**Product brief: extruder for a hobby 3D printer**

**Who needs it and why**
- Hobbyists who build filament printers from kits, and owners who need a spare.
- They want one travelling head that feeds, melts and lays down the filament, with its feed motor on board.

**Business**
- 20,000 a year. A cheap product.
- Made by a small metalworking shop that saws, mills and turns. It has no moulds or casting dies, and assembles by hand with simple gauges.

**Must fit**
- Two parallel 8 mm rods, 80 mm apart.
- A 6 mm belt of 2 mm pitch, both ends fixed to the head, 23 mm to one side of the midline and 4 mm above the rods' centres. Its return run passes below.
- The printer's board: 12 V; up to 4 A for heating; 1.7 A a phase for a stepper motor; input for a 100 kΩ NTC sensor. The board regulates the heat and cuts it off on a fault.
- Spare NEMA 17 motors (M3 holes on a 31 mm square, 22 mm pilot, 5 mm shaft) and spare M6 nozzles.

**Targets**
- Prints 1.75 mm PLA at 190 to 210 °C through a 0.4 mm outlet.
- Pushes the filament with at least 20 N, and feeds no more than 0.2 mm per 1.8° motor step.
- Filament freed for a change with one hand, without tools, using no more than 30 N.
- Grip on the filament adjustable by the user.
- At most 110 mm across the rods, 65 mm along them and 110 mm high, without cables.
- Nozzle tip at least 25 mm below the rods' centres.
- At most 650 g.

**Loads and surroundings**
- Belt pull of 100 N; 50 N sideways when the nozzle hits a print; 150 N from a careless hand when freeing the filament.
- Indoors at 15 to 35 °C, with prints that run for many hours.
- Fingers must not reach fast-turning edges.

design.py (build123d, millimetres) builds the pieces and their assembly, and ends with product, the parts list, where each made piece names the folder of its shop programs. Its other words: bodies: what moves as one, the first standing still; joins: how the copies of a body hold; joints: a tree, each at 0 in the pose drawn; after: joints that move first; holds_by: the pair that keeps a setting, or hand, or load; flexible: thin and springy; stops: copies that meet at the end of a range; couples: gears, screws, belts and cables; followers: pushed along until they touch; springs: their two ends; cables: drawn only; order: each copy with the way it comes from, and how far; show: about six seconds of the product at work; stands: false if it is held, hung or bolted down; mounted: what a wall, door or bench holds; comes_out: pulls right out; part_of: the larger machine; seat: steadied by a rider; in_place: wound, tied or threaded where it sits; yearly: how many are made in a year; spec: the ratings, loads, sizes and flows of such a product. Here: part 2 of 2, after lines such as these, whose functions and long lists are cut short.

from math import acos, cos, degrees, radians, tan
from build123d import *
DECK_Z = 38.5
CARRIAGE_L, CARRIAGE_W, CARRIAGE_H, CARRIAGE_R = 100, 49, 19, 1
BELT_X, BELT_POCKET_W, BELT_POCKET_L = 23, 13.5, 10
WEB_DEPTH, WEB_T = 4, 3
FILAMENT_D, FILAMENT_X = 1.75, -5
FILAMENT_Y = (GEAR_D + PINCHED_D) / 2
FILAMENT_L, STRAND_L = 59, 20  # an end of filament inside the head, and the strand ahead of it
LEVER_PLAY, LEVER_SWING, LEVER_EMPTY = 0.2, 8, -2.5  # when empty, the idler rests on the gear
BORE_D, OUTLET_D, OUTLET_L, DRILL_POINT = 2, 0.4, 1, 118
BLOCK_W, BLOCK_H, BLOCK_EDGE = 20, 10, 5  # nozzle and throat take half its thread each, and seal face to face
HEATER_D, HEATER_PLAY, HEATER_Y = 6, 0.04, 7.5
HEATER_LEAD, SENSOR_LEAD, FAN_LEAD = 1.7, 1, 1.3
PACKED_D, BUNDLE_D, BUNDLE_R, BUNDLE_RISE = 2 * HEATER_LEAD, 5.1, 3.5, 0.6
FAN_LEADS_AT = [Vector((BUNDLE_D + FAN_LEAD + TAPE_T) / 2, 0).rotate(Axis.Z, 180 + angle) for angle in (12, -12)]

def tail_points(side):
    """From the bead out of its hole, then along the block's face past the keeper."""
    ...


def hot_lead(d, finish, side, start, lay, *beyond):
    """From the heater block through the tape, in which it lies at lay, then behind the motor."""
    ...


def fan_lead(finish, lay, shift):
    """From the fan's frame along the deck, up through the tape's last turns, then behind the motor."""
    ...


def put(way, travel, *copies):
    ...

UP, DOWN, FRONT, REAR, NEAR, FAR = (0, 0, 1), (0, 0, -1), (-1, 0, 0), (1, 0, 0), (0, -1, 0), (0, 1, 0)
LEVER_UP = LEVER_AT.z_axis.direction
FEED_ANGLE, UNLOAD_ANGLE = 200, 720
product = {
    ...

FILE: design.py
    # The motor's cable belongs to the printer. The heater's leads are sleeved in coated glass braid
    "cables": [  # two leads each: heater, thermistor, fan
        *[hot_lead(HEATER_LEAD, "#d8402c silicone", side, (BLOCK_W / 2, HEATER_Y + side * HEATER_LEAD / 2, 0), (HEATER_LEAD / 2, 0),
                   (16, 27, 59), (41, 27, 69), (53, 28, 82), (59, 28, 90.5), (65.5, 28, 98.5)) for side in (-1, 1)],
        *[hot_lead(SENSOR_LEAD, "#e8e6de PTFE", side, tail_points(-side)[-1], (0, (SENSOR_LEAD - PACKED_D) / 2),
                   (15, 29.5, 60), (39, 29.5, 70), (51, 28.5, 84), (57, 29, 93), (65, 29.5, 101)) for side in (-1, 1)],
        fan_lead("#c82838 PVC", FAN_LEADS_AT[0], (0, 0, 0)),
        fan_lead("black PVC", FAN_LEADS_AT[1], (0.5, 0.8, -1.1)),
    ],
    "order": [
        {"put": ["Carriage-1"]},
        # Each bearing slides in flush, on medium-strength anaerobic retaining compound, which cures at 40 C on two gauge rods
        *[put(way, 30, f"Linear bearing-{n}", f"Bearing cage-{n}") for n, way in enumerate((NEAR, NEAR, FAR, FAR), 1)],
        put(UP, 20, "Mount bar-1"),
        put(DOWN, 40, "Mount screw-1"),
        {"group": "hot end", "steps": [
            {"put": ["Throat-1"]},
            put(DOWN, 35, "Liner-1"),
            put(DOWN, 10, "Heater block-1"),
            put(DOWN, 10, "Nozzle-1"),  # it is tightened again at the end, hot, to 1 Nm
            put(UP, 35, "Throat nut-1")]},
        # Screwed up against a gauge on the bar; the nut locks it with 1.5 Nm only, as the throat is hollow
        put(DOWN, 40, "@hot end"),
        put(REAR, 25, "Heater-1"),
        put(FAR, 10, "Heater set screw-1"),
        put(REAR, 10, "Thermistor-1", "Thermistor tails-1"),  # to the floor of its hole, which is filled with boron nitride paste
        put(REAR, 10, "Washer-5"),
        put(REAR, 10, "Keeper screw-1"),  # a third of a turn past touching, which flattens the sleeves by a fifth
        {"put": ["Block tape-1"], "in_place": "wound"},
        {"put": ["Lead tape-1"], "in_place": "wound"},  # its last turns follow once the fan is on
        {"put": ["Lead clip-1"], "in_place": "opened"},
        put(FAR, 15, "Clip screw-1"),
        {"group": "drive", "steps": [
            {"put": ["Motor-1", "Motor shaft-1", "Motor socket-1", "Motor board-1"]},
            put(FRONT, 25, "Drive gear-1"),
            put(UP, 10, "Gear set screw-1")]},
        put(UP, 50, "@drive"),  # it lies on the deck, with its pilot in the bar's scallop
        put(UP, 35, "Spring-1"),
        put(LEVER_UP, 20, "Spring seat-1"),
        {"group": "lever", "steps": [
            {"put": ["Lever-1"]},
            put(FRONT, 15, "Idler-1", "Idler inner ring-1"),
            put(FRONT, 20, "Idler screw-1", "Pivot sleeve-1")]},
        put(LEVER_UP, 40, "@lever"),  # with no adjuster and no filament, the spring is free and lifts nothing
        put(FRONT, 25, "Pivot screw-1"),
        put(FRONT, 20, "Heatsink-1"),
        put(FRONT, 20, "Fan-1", "Impeller-1"),
        put(FRONT, 20, "Fan guard-1"),
        put(FRONT, 20, "Washer-1", "Washer-2"),
        put(FRONT, 20, "Washer-3", "Washer-4"),
        put(FRONT, 20, "Lock washer-1", "Lock washer-2"),
        put(FRONT, 50, "Long screw-1", "Long screw-2"),  # to 0.25 Nm only, as the fan's corners bridge the notches
        put(LEVER_UP, 10, "Locknut-1"),
        {"group": "adjuster", "steps": [
            {"put": ["Adjuster-1"]},
            put(-LEVER_UP, 30, "Adjuster collar-1")]},  # bonded under the head, with retaining compound
        put(LEVER_UP, 25, "@adjuster"),  # it loads the spring only now, with the motor fast
        put(UP, 100, "Filament-1"),  # by the user, with the nozzle hot and the lever pressed
    ],
    "spec": {
        "size": [100, None, 98], "grams": 590,
        "volts": 12, "watts": 40, "hot": {"Heater-1": 230},  # the heater's; motor and fan take about 10 W more
        # Spare nozzles and motors fit these; the printer itself meets the 8 mm bores and the belt slots
        "mates": [["Heater block-1", "M6"], ["Motor-1", "NEMA 17"]],
        "work": [{"drive": "feed", "by": "motor", "out": "filament", "travel": 36, "newtons": 22, "rated": 350}],
        "loads": [  # a thumb's full force, the nozzle running into the work, the belt's pull
            {"joint": "release", "newtons": 150},
            {"on": "Nozzle-1", "newtons": 55, "way": FAR, "at": (FILAMENT_X, FILAMENT_Y, OUTLET_L)},
            {"on": "Carriage-1", "newtons": 100, "way": FAR, "at": (BELT_X, CARRIAGE_W / 2, DECK_Z - WEB_DEPTH - WEB_T / 2)}],
        "flows": [{"of": "molten plastic", "bar": 260, "in": (FILAMENT_X + 0.6, FILAMENT_Y, STRAND_L),  # at the motor's stall
                   "out": (FILAMENT_X, FILAMENT_Y, OUTLET_L / 2), "bore": OUTLET_D}],
    },
    "show": [
        {"move": {"release": LEVER_SWING}, "seconds": 1.2},
        {"move": {"release": 0}, "seconds": 0.6},
        {"move": {"feed": FEED_ANGLE, "fan": 720}, "seconds": 1.2, "steady": True},
        {"move": {"feed": -FEED_ANGLE, "fan": 2520}, "seconds": 3, "steady": True},
    ],
}
